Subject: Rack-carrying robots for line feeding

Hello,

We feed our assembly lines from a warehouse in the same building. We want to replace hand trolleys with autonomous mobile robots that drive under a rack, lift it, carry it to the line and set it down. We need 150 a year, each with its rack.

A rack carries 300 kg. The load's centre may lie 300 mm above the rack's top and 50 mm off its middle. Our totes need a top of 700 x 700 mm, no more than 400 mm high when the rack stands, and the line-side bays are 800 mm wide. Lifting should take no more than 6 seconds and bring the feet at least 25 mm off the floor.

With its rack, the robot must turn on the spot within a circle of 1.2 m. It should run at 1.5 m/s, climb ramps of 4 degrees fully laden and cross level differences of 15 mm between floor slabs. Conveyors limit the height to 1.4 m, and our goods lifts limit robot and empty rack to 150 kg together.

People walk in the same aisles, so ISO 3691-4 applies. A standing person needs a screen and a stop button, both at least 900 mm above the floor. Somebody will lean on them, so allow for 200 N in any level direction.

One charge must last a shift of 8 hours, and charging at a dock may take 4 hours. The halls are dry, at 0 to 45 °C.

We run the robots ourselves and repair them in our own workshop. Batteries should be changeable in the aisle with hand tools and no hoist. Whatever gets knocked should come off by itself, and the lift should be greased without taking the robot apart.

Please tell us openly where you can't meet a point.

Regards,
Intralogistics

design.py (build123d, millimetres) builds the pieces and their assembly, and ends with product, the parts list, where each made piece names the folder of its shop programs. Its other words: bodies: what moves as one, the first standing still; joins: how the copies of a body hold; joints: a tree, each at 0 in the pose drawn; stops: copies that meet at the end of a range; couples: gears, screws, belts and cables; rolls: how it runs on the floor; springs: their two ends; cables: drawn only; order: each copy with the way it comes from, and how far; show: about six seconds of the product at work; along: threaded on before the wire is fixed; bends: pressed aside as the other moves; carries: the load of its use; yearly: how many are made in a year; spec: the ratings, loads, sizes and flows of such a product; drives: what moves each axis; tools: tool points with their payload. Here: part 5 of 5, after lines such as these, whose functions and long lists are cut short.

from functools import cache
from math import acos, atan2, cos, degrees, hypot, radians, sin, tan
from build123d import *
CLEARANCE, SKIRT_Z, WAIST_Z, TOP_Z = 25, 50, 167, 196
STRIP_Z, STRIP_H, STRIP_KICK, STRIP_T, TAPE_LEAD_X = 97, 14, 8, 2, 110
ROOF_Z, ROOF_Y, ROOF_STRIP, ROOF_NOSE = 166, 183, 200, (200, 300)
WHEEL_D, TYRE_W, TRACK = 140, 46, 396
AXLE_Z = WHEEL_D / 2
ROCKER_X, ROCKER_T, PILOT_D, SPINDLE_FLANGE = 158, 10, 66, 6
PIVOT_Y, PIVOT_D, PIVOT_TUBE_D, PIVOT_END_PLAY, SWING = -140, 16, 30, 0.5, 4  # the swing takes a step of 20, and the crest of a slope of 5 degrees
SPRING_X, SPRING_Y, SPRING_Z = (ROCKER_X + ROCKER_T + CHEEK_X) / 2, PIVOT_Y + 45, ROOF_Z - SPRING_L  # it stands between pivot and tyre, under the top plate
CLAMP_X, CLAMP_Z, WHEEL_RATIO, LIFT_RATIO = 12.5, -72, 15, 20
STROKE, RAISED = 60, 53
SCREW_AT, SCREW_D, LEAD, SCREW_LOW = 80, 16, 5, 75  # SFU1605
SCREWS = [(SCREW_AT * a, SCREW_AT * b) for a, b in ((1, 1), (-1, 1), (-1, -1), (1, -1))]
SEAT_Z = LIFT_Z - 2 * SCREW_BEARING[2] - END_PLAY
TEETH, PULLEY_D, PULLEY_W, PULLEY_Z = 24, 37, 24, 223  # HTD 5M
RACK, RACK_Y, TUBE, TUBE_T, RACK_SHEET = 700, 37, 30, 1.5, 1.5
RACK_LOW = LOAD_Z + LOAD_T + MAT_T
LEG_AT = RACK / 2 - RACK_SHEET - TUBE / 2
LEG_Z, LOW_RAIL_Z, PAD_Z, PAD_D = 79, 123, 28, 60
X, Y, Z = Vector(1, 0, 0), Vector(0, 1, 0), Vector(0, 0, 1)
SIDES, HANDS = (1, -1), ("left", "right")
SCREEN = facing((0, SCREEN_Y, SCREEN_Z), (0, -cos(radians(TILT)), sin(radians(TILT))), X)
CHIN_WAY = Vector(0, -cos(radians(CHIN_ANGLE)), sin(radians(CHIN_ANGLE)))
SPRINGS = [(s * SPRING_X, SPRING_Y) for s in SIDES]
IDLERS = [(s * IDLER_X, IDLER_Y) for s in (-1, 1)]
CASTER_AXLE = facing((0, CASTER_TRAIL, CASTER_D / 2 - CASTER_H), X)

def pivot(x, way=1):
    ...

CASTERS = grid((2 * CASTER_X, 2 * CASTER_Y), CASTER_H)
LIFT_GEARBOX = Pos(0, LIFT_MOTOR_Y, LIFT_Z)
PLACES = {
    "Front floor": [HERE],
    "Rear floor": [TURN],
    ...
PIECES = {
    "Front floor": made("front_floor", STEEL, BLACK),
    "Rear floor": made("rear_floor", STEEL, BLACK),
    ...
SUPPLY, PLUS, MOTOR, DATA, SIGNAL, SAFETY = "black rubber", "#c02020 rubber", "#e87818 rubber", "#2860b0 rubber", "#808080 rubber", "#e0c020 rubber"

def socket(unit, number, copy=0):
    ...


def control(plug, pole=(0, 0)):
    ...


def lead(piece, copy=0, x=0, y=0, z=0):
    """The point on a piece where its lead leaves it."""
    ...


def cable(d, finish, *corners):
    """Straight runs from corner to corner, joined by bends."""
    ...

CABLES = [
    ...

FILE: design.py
    cable(2.5, SUPPLY, socket("Router", 1), (123, 218, 180), (181, 160, 180), (181, 148, 192), (181, 130, 174), (181, 120, 184), (181, -128, 184), (181, -138, 174), (181, -152, 188),
          (181, -162, 178), (181, -248, 178), (131, -298, 178), (71, -298, 178), (59, -298, 190), (-5, -298, 190), (-5, -270, 190), (-5, -258, 202), (-6, -258, 248), (-18, -270, 248),
          (-18, -326, 248), (-18, -326, 326), (-10, -326, 334), (-10, -326, 814), (-10, -336, 824), (-10, -336, 1012), (-30, -356, 1012), (-52, -334, 1012),
          lead("Antenna", 1, x=-25, z=0.8)),
    # Limit switches, buttons, lights, and the sensors' buses
    cable(3, SIGNAL, control("limits", (0, 2.5)), (142, -191, 205), (142, -173, 205), (142, -157, 189), (128, -157, 175), (128, -157, 115), (112, -157, 115), (104, -165, 115),
          lead("Limit switch", x=14, z=5)),
    cable(3, SIGNAL, control("limits", (0, -2.5)), (146, -191, 205), (162, -175, 205), (162, -175, 179), (84, -175, 179), (70, -175, 193), (56, -175, 179), (46, -165, 179),
          lead("Limit switch", 1, x=14, z=5)),
    cable(3, SIGNAL, control("buttons", (-2, 0)), (160, -210, 205), (160, -248, 205), (118, -290, 205), (-66, -290, 205), (-66, -290, 157), (-66, -316, 131), (-84, -334, 131),
          lead("Panel button", z=-26)),
    cable(3, SIGNAL, control("lights", (-2.5, 0)), (86, -228, 205), (86, -278, 205), (86, -310, 173), (78, -310, 141), (78, -354, 97), (110, -354, 97),
          lead("LED tape", x=TAPE_LEAD_X, y=-363.6, z=STRIP_Z)),
    cable(3, SIGNAL, control("lights", (2.5, 0)), (86, -224, 202), (72, -210, 202), (72, -186, 178), (72, -170, 178), (108, -134, 178), (156, -134, 178), (172, -134, 194), (188, -134, 178),
          (188, 120, 178), (206, 138, 178), (206, 186, 178), (206, 224, 140), (110, 320, 140), (110, 346, 114), (110, 346, 97), lead("LED tape", 1, x=-TAPE_LEAD_X, y=-363.6, z=STRIP_Z)),

    cable(2, SIGNAL, control("front"), (160, -226, 201), (160, -246, 201), (152, -254, 201), (152, -254, 181), (208, -254, 181), (228, -254, 161), (228, -254, 119), (228, -292, 81),
          (208, -312, 81), (208, -318, 75), lead("Edge sensor", y=5.5, z=-2.5)),
    cable(2, SIGNAL, control("rear"), (141, -244, 200), (141, -256, 200), (141, -266, 190), (197, -266, 178), (197, -146, 178), (193, -142, 178), (193, 120, 178), (209, 136, 178),
          (209, 184, 178), (209, 224, 138), (209, 318, 138), lead("Edge sensor", 3, y=5.5, z=-2.5)),
    cable(2, SIGNAL, lead("Edge sensor", 1, x=4.5, y=5.5, z=-2.5), (-206, -321, 79), (-186, -341, 79), (186, -341, 79), (206, -321, 79), lead("Edge sensor", x=-4.5, y=5.5, z=-2.5)),
    cable(2, SIGNAL, lead("Edge sensor", 2, x=-4.5, y=5.5, z=-2.5), (-206, 321, 86), (-180, 347, 86), (180, 347, 86), (206, 321, 86), lead("Edge sensor", 3, x=4.5, y=5.5, z=-2.5)),
    *[cable(2, SIGNAL, lead("Edge sensor", k, x=4.5 * (-1) ** k, y=5.5, z=-2.5), (212 * a, 314 * b, 95), (216.5 * a, 307 * b, 105), (216.5 * a, 307 * b, 137.5), (216.5 * a, 319 * b, 137.5),
            lead("Floor sensor", k, z=-6)) for k, (a, b) in enumerate(((1, -1), (-1, -1), (-1, 1), (1, 1)))],
    # In the head
    cable(3, DATA, socket("Display", 6), (-14, -392, 972), (-14, -377, 972), (0, -377, 958), (0, -377, 932), (0, -392, 918), (0, -392, 907), lead("Head depth camera", z=-20)),
    cable(3, DATA, socket("Display", 8), (14, -392, 972), (14, -335, 972), (0, -335, 958), (0, -335, 741), lead("Mast camera", z=-20)),
    cable(3, DATA, socket("Display", 2), (0, -387, 986), (0, -373, 986), (0, -373, 1032), (0, -345, 1060), lead("Top camera", z=-20)),
    cable(2, SIGNAL, socket("Display", 5), (-28, -392, 972), (-28, -383, 972), (-28, -355, 945), lead("Speaker", z=16)),
    cable(3, SIGNAL, socket("Display", 0), (-28, -387, 986), (-28, -357, 986), (-56, -357, 1014), lead("Go button", z=-36)),
    cable(3, SIGNAL, socket("Display", 4), (28, -387, 986), (28, -375, 986), (28, -363, 974), (28, -347, 990), lead("Side button", z=-26)),
    cable(2, SIGNAL, socket("Display", 3), (14, -387, 986), (14, -361, 986), (46, -361, 1018), (45, -361, 1078), (45, -373, 1078), lead("Band LED tape", x=45))]


def copies(*names, part=0, of=1):
    """The names of all copies of these pieces, or of those in one of several like assemblies."""
    return [f"{name}-{k + 1}" for name in names for k in range(part * len(PLACES[name]) // of, (part + 1) * len(PLACES[name]) // of)]


def place_of(copy):
    name, number = copy.rsplit("-", 1)
    return PLACES[name][int(number) - 1]


def joined(how, first, second):
    """Joins the copies of two pieces in their order; the longer list is shared out evenly."""
    a, b = (copies(n) if isinstance(n, str) else n for n in (first, second))
    count = max(len(a), len(b))
    return [[a[k * len(a) // count], b[k * len(b) // count], how] for k in range(count)]


def put(names, way=1, travel=300, **which):
    """Steps for the copies of these pieces. They come from a direction, or along their own z axis (1) or against it (-1)."""
    steps = {}
    for copy in copies(*names.split(", "), **which):
        direction = way if isinstance(way, Vector) else Plane(place_of(copy)).z_dir * way
        steps.setdefault(tuple(round(v, 4) + 0 for v in direction), []).append(copy)
    return [{"put": names, "from": direction, "travel": travel} for direction, names in steps.items()]


def one_by_one(name, way=1, travel=300, **which):
    return [{**step, "put": [copy]} for step in put(name, way, travel, **which) for copy in step["put"]]


def group(name, steps, way, travel):
    return [{"group": name, "steps": steps}, {"put": ["@" + name], "from": way, "travel": travel}]


def bearing_pairs(kind, way, travel, **which):
    """The rings of each bearing go in together, the lower bearing of each pair first."""
    inner, outer = copies(f"{kind} inner", **which), copies(f"{kind} outer", **which)
    return [{"put": inner[k::2] + outer[k::2], "from": way, "travel": travel} for k in (0, 1)]


MOTOR_PARTS = ("motor", "rotor", "brake", "encoder")


def gearmotor(kind, **which):
    return [*put(f"{kind} gearbox, {kind} gearbox sun, {kind} gearbox output", **which),
            *put(", ".join(f"{kind} {part}" for part in MOTOR_PARTS), -1, 60, **which), *put(f"{kind} motor screw", 1, 110, **which), *put(f"{kind} clamp screw", 1, 45, **which)]


def rocker(k):
    w, outward = dict(part=k, of=2), X * SIDES[k]
    wheel = [*put("Hub", **w), {"put": copies("Tyre", **w), "in_place": "poured"},  # it is injected round the hub
             *bearing_pairs("Wheel bearing", outward, 60, **w), *put("Hub dowel", 1, 30, **w)]
    return group(f"{HANDS[k]} rocker", [
        *put("Rocker web", **w), *put("Rocker plate", -Y, 130, **w), *put("Spring lug", outward, 30, **w), *put("Pivot tube", 1, 30, **w), *put("Pivot bush", 1, 30, **w), *caster(2 * k + 1),
        *put("Spindle", 1, 80, **w), *put("Spindle bolt", 1, 30, **w),
        *group(f"{HANDS[k]} gearmotor", gearmotor("Wheel", **w), -outward, 90), *group(f"{HANDS[k]} wheel", wheel, outward, 60),
        *put("Spindle washer", 1, 30, **w), *put("Wheel gearbox screw", 1, 30, **w), *put("Drive disc", 1, 20, **w),
        *put("Hub cap", 1, 20, **w), *put("Hub cap screw", 1, 30, **w),
        *put("Spring screw", 1, 60, **w), *put("Spring seat", 1, 90, **w), *put("Rocker spring", 1, 90, **w)], -Z, 160)


def caster(k):
    return [*put("Caster top, Caster fork, Caster wheel", -Z, 140, part=k, of=4), *put("Caster bolt with thread lock", 1, 140, part=k, of=4)]


def head_half_steps(k):
    """Each half is fitted out while it lies open."""
    open_side = -X * SIDES[k]
    mine = lambda *names: [c for c in copies(*names) if place_of(c).position.X * SIDES[k] > 1]
    return [*put(f"{HANDS[k].title()} head shell"), *[{"put": [c], "from": Plane(place_of(c)).z_dir, "travel": 60} for c in mine("Head insert", "Frame insert", "Side button")],
            *put(("Head stop button, Head stop knob", "Go button, Go knob")[k], 1, 50), {"put": mine("Speaker", "Antenna"), "from": open_side, "travel": 80},
            *[{"put": [c], "path": [Plane(place_of(c)).z_dir * -35, open_side * 80]} for c in mine("Head nut")]]


LIFT_STEPS = [  # each part finds its place before it is tightened: the screws in their bearings, the bridge on the screws, the carriage on the nuts, and the posts in their bushes
    *put("Head plate"), *put("Guide bush", 1, 40), *bearing_pairs("Screw bearing", Z, 80), *put("Bearing retainer", 1, 70), *put("Retainer screw", 1, 60),
    *group("carriage", [*put("Carriage"), *put("Switch flag", -1, 20), *put("Flag screw", 1, 30), *put("Upper buffer", 1, 20), *put("Ball nut, Ball screw", -1, 140)], -Z, 150),
    *put("Pulley spacer", 1, 110), *[{"put": [key], "path": [[5, 0, 0], [0, 0, 100]]} for key in copies("Screw key")],
    *put("Screw pulley", 1, 100), *put("Motor plate", 1, 110), *put("Motor plate bolt", 1, 110), *put("Jack block", 1, 110), *put("Jack block bolt", 1, 110),
    *group("lift gearmotor", gearmotor("Lift"), -Z, 200), *put("Lift gearbox screw", 1, 120), {"put": copies("Drive key"), "path": [[6, 0, 0], [0, 0, 100]]},
    *put("Drive pulley", 1, 100), *put("Pulley washer", 1, 80), *put("Pulley screw", 1, 90),
    *put("Idler spacer", 1, 110), *put("Idler core, Idler", 1, 100), *put("Idler bolt", 1, 130),
    {"put": copies("Belt"), "in_place": "wound"},  # they are endless: they are laid slack over the pulleys, and the jack screw later pushes the motor plate back
    *put("Lower shim, Bridge pillar", 1, 60), *put("Bearing bridge", 1, 40), *put("Top bearing inner, Top bearing outer", 1, 40), *put("Upper shim", 1, 30), *put("Pulley nut", 1, 30),
    *put("Bridge screw", 1, 70), *put("Jack screw with thread lock", 1, 40), *put("Ball nut screw", 1, 130),
    *put("Guide post", 1, 150), *put("Post bolt", 1, 150), *put("Lower buffer", 1, 80)]

SCREEN_STEPS = [*put("Camera bracket"), *put("Head depth camera", 1, 30), *put("Head camera screw", 1, 20), *put("Screen frame", 1, 30), *put("Bracket screw", 1, 30)]

HEAD_STEPS = [
    *head_half_steps(0), *group("right half", head_half_steps(1), -X, 60),
    *put("Top camera", 1, 40), {"put": ["Head nut-3"], "path": [Z * -35, -Y * 160]},
    {"group": "screen", "steps": SCREEN_STEPS}, {"put": ["@screen"], "path": [Plane(SCREEN).y_dir * 3, CHIN_WAY * 120]},
    *put("Frame screw", 1, 40), *put("Band LED tape", 1, 20), *put("Light band", 1, 30), *put("Display, Screen glass", 1, 50), *put("Display screw", 1, 120)]


def panel_steps(k):
    w, outward = dict(part=k, of=2), -Y * SIDES[k]
    return [*put("LED tape", outward, 60, **w), *put("Light strip", outward, 60, **w), *put("Sensor hood", 1, 20, **w), *put("Floor sensor", 1, 20, **w), *put("Edge sensor", -1, 30, **w)]


FRONT_STEPS = [
    *put("Front panel"), *panel_steps(0), *put("Panel button, Panel camera", 1, 40), *put("Front stop button, Front stop knob", 1, 50),
    *put("Button nut, Panel camera nut, Stop nut", -1, 70), *put("Front camera insert", 1, 70), *put("Front depth camera", -1, 70), *put("Front camera screw", 1, 70)]
REAR_STEPS = [*put("Rear panel"), *panel_steps(1), *put("Dock contact", 1, 20), *put("Contact screw", 1, 30), *put("Contact washer", 1, 70), *put("Contact nut", 1, 70),
              *put("Cable lug", 1, 70), *put("Lug washer", 1, 70), *put("Lug nut", 1, 70)]
PORT_STEPS = [*put("Port box"), *put("Flap magnet", 1, 20), *put("Main switch, Charging socket", 1, 60), *put("Port nut", -1, 30)]

FRAME_STEPS = [
    *put("Front floor"), *put("Front bulkhead", Z), *put("Side wall", Z), *put("Rear floor", -Z, 30), *put("Rear bulkhead", Z), *put("Pivot nut", 1, 40), *put("Partition", Z),
    *[{"put": [cheek], "path": [Y * 10, Z * 200]} for cheek in copies("Pivot cheek")], *put("Tray", Z), *put("Mast wall, Battery wall", Z), *put("Caster plate", Z), *put("Top plate", Z),
    *put("Bumper rail", -Y, 320, part=0, of=2), *put("Bumper rail", Y, 320, part=1, of=2), *put("Lift pad, Deck post, Short deck post, Spring peg", Z, 170), *put("Mast seat", Z, 80), *put("Nut bar", Y, 70)]

ORDER = [
    *FRAME_STEPS, {"put": copies("Grommet", "Roof grommet"), "in_place": "opened"},  # they are folded, and spring open in their holes
    *[{"put": [c], "path": [Plane(place_of(c)).z_dir * 110 - X * place_of(c).position.X / 2, Z * 140]} for c in copies("Cable saddle")],
    {"put": ["Cross duct-2"], "path": [-Y * 40, -Z * 60]}, *put("Cross duct", Z, 90, part=0, of=2), *put("Side duct, Lift dowel, Foot dowel", Z, 90), *put("Rocker buffer", -Z, 160),
    *[{"put": [c], "path": [Y * 40, Z * 200]} for c in copies("Limit switch")], *put("Switch screw", 1, 20),
    *caster(0), *caster(2), *rocker(0), *rocker(1), *put("Pivot pin with thread lock", 1, 100),
    *put("Spring nut", 1, 30),  # the rockers go in with their springs slack; once the pins are in, the screws are run up and locked
    *put("Router, Safety relay, Brake chopper, Contactor", Z), *put("Computer", -Y, 200), *put("Unit screw with thread lock", 1, 230),
    *put("Standoff", 1, 100), *put("Power board, Charge board, Control board", 1, 100), *put("Board screw", 1, 100),
    *group("lift", LIFT_STEPS, Z, 260), *put("Head plate bolt", 1, 140), *put("Mast foot", Z, 120), *put("Foot bolt", 1, 120),
    *group("belly", [*put("Belly plate"), *put("Servo driver, Converter", Z, 40), *put("Driver screw with thread lock", 1, 40)], -Z, 60), *put("Belly screw with thread lock", 1, 20),
    *put("Battery", Y, 240), *put("Battery screw with thread lock", 1, 50),
    *group("deck", [*put("Deck"), *put("Deck neck", -Z, 80), *one_by_one("Deck rim", -Z, 80), *put("Mast collar", Z, 20), {"put": copies("Neck grommet"), "in_place": "opened"},
                    *put("Laser scanner, Scanner window", -Z, 80), *put("Scanner screw", 1, 20), *put("Second battery", -Z, 80), *put("Second battery screw with thread lock", 1, 20)], Z, 140), *put("Deck screw", 1, 80),
    *group("mast", [*put("Mast"), *put("Mast saddle", -Z, 150, part=0, of=2), *put("Mast saddle", Z, 90, part=1, of=2), *put("Mast camera", 1, 40), {"put": copies("Mast camera nut"), "path": [[0, 20, 0], [0, 0, 140]]}], Z, 130), *put("Mast bolt with thread lock, Mast screw with thread lock", 1, 30),
    *group("load plate", [*put("Load plate"), *put("Lift skirt", -Z, 20), *put("Load mat", Z, 20)], Z, 770), *put("Load plate screw", 1, 40),
    *group("head", HEAD_STEPS, Z, 60), *put("Head screw", 1, 30),
    *group("left cover", [*put("Port cover"), *group("port", PORT_STEPS, -X, 80), *put("Arch trim", X, 30, part=0, of=2), *put("Trim screw", 1, 20, part=0, of=2)], X, 100), *put("Port flap", 1, 20),
    *group("right cover", [*put("Side cover"), *put("Arch trim", -X, 30, part=1, of=2), *put("Trim screw", 1, 20, part=1, of=2)], -X, 100), *put("Side cover screw with thread lock", 1, 20),
    *[step for k in (0, 1) for step in group(f"end cover {k + 1}", [*put("End cover", part=k, of=2), *put("Panel insert", 1, 20, part=k, of=2)], -Y * SIDES[k], 160)],
    *put("End cover screw", 1, 20), *group("front panel", FRONT_STEPS, -Y, 100), *group("rear panel", REAR_STEPS, Y, 100), *put("Panel top screw, Panel low screw", 1, 30),
    *put("Bumper", -Y, 300, part=0, of=2), *put("Bumper", Y, 300, part=1, of=2), *put("Bumper cap", X, 40, part=0, of=2), *put("Bumper cap", -X, 40, part=1, of=2), *put("Bumper cap screw", 1, 30),
    *group("rack", [*put("Rack top"), *put("Rack leg", -Z), *one_by_one("Rack rail", -Z), *put("Foot plate", -Z, 30),
                    *[step for k in range(4) for step in group(f"foot {k + 1}", [*put("Levelling foot", part=k, of=4), *put("Foot nut", Z, 60, part=k, of=4)], -Z, 50)]], Y, 800)]

SEAMS = {  # a piece, and those that each of its copies is welded to
    "Front bulkhead": ("Front floor-1", "Top plate-1", "Bumper rail-1"), "Rear bulkhead": ("Rear floor-1", "Top plate-1", "Bumper rail-2"),
    "Side wall": ("Front floor-1", "Rear floor-1", "Front bulkhead-1", "Rear bulkhead-1", "Top plate-1"), "Partition": ("Rear floor-1", "Top plate-1"), "Pivot cheek": ("Front bulkhead-1", "Top plate-1"),
    "Mast wall": ("Front floor-1", "Front bulkhead-1", "Top plate-1", "Mast seat-1"), "Battery wall": ("Rear floor-1", "Rear bulkhead-1"), "Caster plate": ("Rear bulkhead-1", "Bumper rail-2"),
    "Lift pad": ("Top plate-1",), "Short deck post": ("Top plate-1",), "Spring peg": ("Top plate-1",), "Nut bar": ("Mast seat-1",)}
FLOORS = copies("Front floor", "Rear floor")
WELDS = [  # MIG: fillets on frame and rockers, stitches on deck and rack, plugs on the skirt
    *[[copy, other, "weld"] for name, others in SEAMS.items() for copy in copies(name) for other in others],
    *joined("weld", "Tray", FLOORS), *joined("weld", "Bumper rail", FLOORS), *joined("weld", "Partition", "Side wall"), *joined("weld", "Pivot nut", "Side wall"),
    *joined("weld", "Nut bar", "Mast wall"), *joined("weld", "Caster plate", "Battery wall"), *joined("weld", "Deck post", "Caster plate"),
    *joined("weld", "Rocker plate", "Rocker web"), *joined("weld", "Pivot tube", "Rocker web"), *joined("weld", "Spring lug", "Rocker web"),
    *joined("weld", copies("Deck rim", "Deck neck", "Mast collar"), "Deck"), *joined("weld", "Lift skirt", "Load plate"),
    *joined("weld", copies("Rack leg") + copies("Rack rail")[:2] + copies("Rack rail")[4:], "Rack top"), *joined("weld", "Foot plate", "Rack leg"),
    *[[f"Rack rail-{rail}", f"Rack leg-{leg}", "weld"] for rail, legs in enumerate(((1, 2), (3, 4), (1, 2), (3, 4), (1, 3), (2, 4)), 1) for leg in legs],
    *[[f"Rack rail-{cross}", f"Rack rail-{rail}", "weld"] for cross in (7, 8, 9) for rail in (1, 2)]]

# Screws go into steel and aluminium with medium thread lock; beside PC-ABS they have a nylon patch in its place.
JOINS = [
    *WELDS, *joined("overmould", "Tyre", "Hub"), *joined("press", "Pivot bush", "Pivot tube"), *joined("press", "Guide bush", "Head plate"),
    *joined("press", "Wheel bearing outer", "Hub"),  # all other bearing rings slide on, and are shut in by shoulder and washer, retainer or nut
    *joined("press", "Lift dowel", "Top plate"), *joined("press", "Foot dowel", "Nut bar"), *joined("press", "Hub dowel", "Hub"),
    *joined("glue", "Cable saddle", copies("Rear bulkhead", "Front bulkhead")), *joined("glue", "Mast saddle", "Mast"),
    *joined("glue", "Side duct", "Top plate"), *joined("glue", "Cross duct", copies("Top plate", "Rear floor")),
    *joined("clamp", "Wheel gearbox sun", "Wheel rotor"), *joined("clamp", "Lift gearbox sun", "Lift rotor"),
    *joined("press", "Screw key", "Ball screw"), *joined("press", "Drive key", "Lift gearbox output"),
    *joined("glue", "Lower buffer", "Guide bush"), *joined("glue", "Upper buffer", "Carriage"),
    *joined("snap", "Grommet", ["Rear bulkhead-1"] * 3 + ["Side wall-1"] * 2 + ["Side wall-2"] * 2 + ["Mast seat-1"]),
    *joined("snap", "Roof grommet", "Top plate"), *joined("snap", "Neck grommet", "Deck neck"),
    ["Left head shell-1", "Right head shell-1", "glue"],
    # The knurled inserts are melted in, not pressed cold
    *[[c, ("Left" if place_of(c).position.X > 0 else "Right") + " head shell-1", how]
      for how, names in (("press", ("Head insert", "Frame insert")), ("glue", ("Speaker", "Antenna"))) for c in copies(*names)],
    *joined("press", "Front camera insert", "Front panel"), *joined("press", "Panel insert", "End cover"),
    *[join for name in ("Light strip", "LED tape", "Sensor hood", "Edge sensor") for join in joined("glue", name, copies("Front panel", "Rear panel"))],
    *joined("glue", copies("Light band", "Band LED tape"), "Screen frame"), *joined("glue", "Floor sensor", "Sensor hood"),
    *joined("glue", "Port box", "Port cover"), *joined("glue", "Flap magnet", "Port box"),
    *joined("magnet", "Port flap", "Flap magnet"),  # the flap has no hinge: it lifts off
    *joined("glue", "Bumper", "Bumper rail"), *joined("glue", "Load mat", "Load plate")]

BODIES = {
    "frame": ["Front floor-1"],
    **{f"{hand} rocker": copies("Rocker web", "Rocker plate", "Pivot tube", "Pivot bush", "Spindle", "Spindle bolt", "Wheel bearing inner", "Spindle washer", "Wheel gearbox screw", "Wheel gearbox",
                                "Wheel motor", "Wheel brake", "Wheel encoder", "Wheel motor screw", "Spring lug", "Spring screw", "Spring nut", "Spring seat", part=k, of=2)
       + copies("Caster top", "Caster bolt with thread lock", part=2 * k + 1, of=4)
       for k, hand in enumerate(HANDS)},
    **{f"{hand} wheel": copies("Hub", "Tyre", "Wheel bearing outer", "Hub dowel", "Drive disc", "Hub cap", "Hub cap screw", "Wheel gearbox output", part=k, of=2)
       for k, hand in enumerate(HANDS)},
    **{f"{hand} rotor": copies("Wheel rotor", "Wheel gearbox sun", "Wheel clamp screw", part=k, of=2) for k, hand in enumerate(HANDS)},
    "lift": copies("Carriage", "Switch flag", "Flag screw", "Ball nut", "Ball nut screw", "Guide post", "Post bolt", "Upper buffer", "Load plate", "Lift skirt", "Load plate screw", "Load mat"),
    **{f"screw {k + 1}": copies("Ball screw", "Screw bearing inner", "Pulley spacer", "Screw key", "Screw pulley", "Lower shim", "Top bearing inner", "Upper shim", "Pulley nut", part=k, of=4) for k in range(4)},
    "drive pulley": copies("Lift gearbox output", "Drive key", "Drive pulley", "Pulley washer", "Pulley screw"),
    "lift rotor": copies("Lift rotor", "Lift gearbox sun", "Lift clamp screw"),
    **{f"idler {k + 1}": copies("Idler", part=k, of=2) for k in range(2)},
    **{f"caster {k + 1}": copies("Caster fork", part=k, of=4) for k in range(4)},
    **{f"caster wheel {k + 1}": copies("Caster wheel", part=k, of=4) for k in range(4)},
    "rack": copies("Rack top", "Rack rail", "Rack leg", "Foot plate", "Levelling foot", "Foot nut")}


def hinge(body, on, at, axis):
    return {"name": body, "type": "hinge", "on": on, "moves": body, "at": at, "axis": axis}


JOINTS = [
    *[{**hinge(f"{hand} rocker", "frame", at.position, X), "range": [-SWING, SWING], "holds_by": "load"} for at, hand in zip(pivot(ROCKER_X), HANDS)],
    *[hinge(f"{hand} {what}", f"{hand} rocker", [s * TRACK / 2, 0, AXLE_Z], X) for s, hand in zip(SIDES, HANDS) for what in ("wheel", "rotor")],
    {"name": "lift", "type": "slide", "on": "frame", "moves": "lift", "at": [0, 0, TOP_Z], "axis": Z, "range": [-RAISED, STROKE - RAISED]},  # past a limit switch it creeps on by its encoder
    *[hinge(f"screw {k + 1}", "frame", [x, y, SEAT_Z], Z) for k, (x, y) in enumerate(SCREWS)],
    *[hinge(body, "frame", LIFT_GEARBOX.position, Z) for body in ("drive pulley", "lift rotor")],
    *[hinge(f"idler {k + 1}", "frame", [x, y, PULLEY_Z], Z) for k, (x, y) in enumerate(IDLERS)],
    *[hinge(f"caster {k + 1}", f"{HANDS[k // 2]} rocker" if k % 2 else "frame", at.position, Z) for k, at in enumerate(CASTERS)],
    *[hinge(f"caster wheel {k + 1}", f"caster {k + 1}", (at * CASTER_AXLE).position, X) for k, at in enumerate(CASTERS)],
    # The rack has no guide: it only stands on the mat, which holds it by friction
    {"name": "rack", "type": "slide", "on": "lift", "moves": "rack", "at": [0, RACK_Y, RACK_LOW], "axis": Z, "range": [0, RAISED - PAD_Z], "loose": True}]

COUPLES = [
    *[{"follows": f"{hand} rotor", "drive": f"{hand} wheel", "ratio": WHEEL_RATIO, "between": [f"Wheel gearbox sun-{k + 1}", f"Wheel gearbox output-{k + 1}"], "unit": True} for k, hand in enumerate(HANDS)],
    {"follows": "screw 1", "drive": "lift", "ratio": -360 / LEAD, "between": ["Ball screw-1", "Ball nut-1"], "unit": True},
    *[{"follows": f"screw {k}", "drive": "screw 1", "between": [f"Screw pulley-{k}", "Screw pulley-1"], "belt": "Belt-1"} for k in (2, 3, 4)],
    {"follows": "drive pulley", "drive": "screw 1", "between": ["Drive pulley-1", "Screw pulley-1"], "belt": "Belt-1"},
    *[{"follows": f"idler {k}", "drive": "drive pulley", "between": [f"Idler-{k}", "Drive pulley-1"], "belt": f"Belt-{k}", "crossed": True} for k in (1, 2)],
    {"follows": "lift rotor", "drive": "drive pulley", "ratio": LIFT_RATIO, "between": ["Lift gearbox sun-1", "Lift gearbox output-1"], "unit": True}]

product = {
    "name": "Autonomous mobile robot with under-rack lift, mast and rack",
    "yearly": 150,
    "pieces": PIECES,
    "bodies": BODIES,
    "joins": JOINS,
    "joints": JOINTS,
    "couples": COUPLES,
    "springs": [{"copy": spring, "from": [f"{hand} rocker", [*at, SPRING_Z]], "to": ["frame", [*at, ROOF_Z]]} for spring, hand, at in zip(copies("Rocker spring"), HANDS, SPRINGS)],
    "bends": [[buffer, f"Rocker web-{k + 1}"] for k in (0, 1) for buffer in copies("Rocker buffer", part=k, of=2)],
    "stops": [{"joint": f"{hand} rocker", "at": at, "between": [f"Rocker web-{k + 1}", "Top plate-1"]} for k, hand in enumerate(HANDS) for at in (-SWING, SWING)]
             + [{"joint": "lift", "at": -RAISED, "between": ["Load plate-1", "Lower buffer-1"]}, {"joint": "lift", "at": STROKE - RAISED, "between": ["Upper buffer-1", "Guide bush-1"]}],
    "rolls": {"along": -Y, "wheels": [[f"{hand} wheel", f"Tyre-{k + 1}"] for k, hand in enumerate(HANDS)] + [[f"caster wheel {k}", f"Caster wheel-{k}"] for k in range(1, 5)]},
    "drives": [  # the motors' torque through the gearing, at 92% for the wheels and 60% for gearbox, belt and screws
        *[{"joint": f"{hand} wheel", "by": [f"Wheel motor-{k + 1}", f"Wheel rotor-{k + 1}"], "rated": 17.5, "peak": 50, "speed": 1230, "brake": True} for k, hand in enumerate(HANDS)],  # 1.5 m/s, at 3075 rpm
        {"joint": "lift", "by": ["Lift motor-1", "Lift rotor-1"], "rated": 9600, "peak": 10800, "speed": 12.5, "brake": True}],  # the two belts together pull 600 N at the rated force, and the driver's current limit holds them to 680; 300 kg ask 210
    "tools": [{"on": "Load mat-1", "at": [0, RACK_Y, RACK_LOW], "payload_kg": 300}],
    "carries": [{"on": ["Rack top-1"], "newtons": 2940}],
    "cables": CABLES,
    "order": ORDER,
    "show": [
        {"move": {"roll": 600}, "seconds": 1.5}, {"move": {"lift": -PAD_Z}, "seconds": 0.8}, {"move": {"lift": -RAISED, "rack": RAISED - PAD_Z}, "seconds": 0.7},
        {"light": True, "seconds": 0.4}, {"move": {"lift": -PAD_Z, "rack": 0}, "seconds": 0.7}, {"move": {"lift": STROKE - RAISED}, "seconds": 0.9},
        {"move": {"roll": 0, "lift": 0}, "seconds": 1.5}],
    # Over a shift it draws 165 W of the two packs' 1680 Wh: 105 for the electronics, and 60 for driving half the time, half of that laden
    "spec": {"size": [2 * LEG_AT + PAD_D, None, 1120], "grams": 135000, "volts": 48, "watts": 165, "run_hours": 8, "celsius": [0, 45]},
}
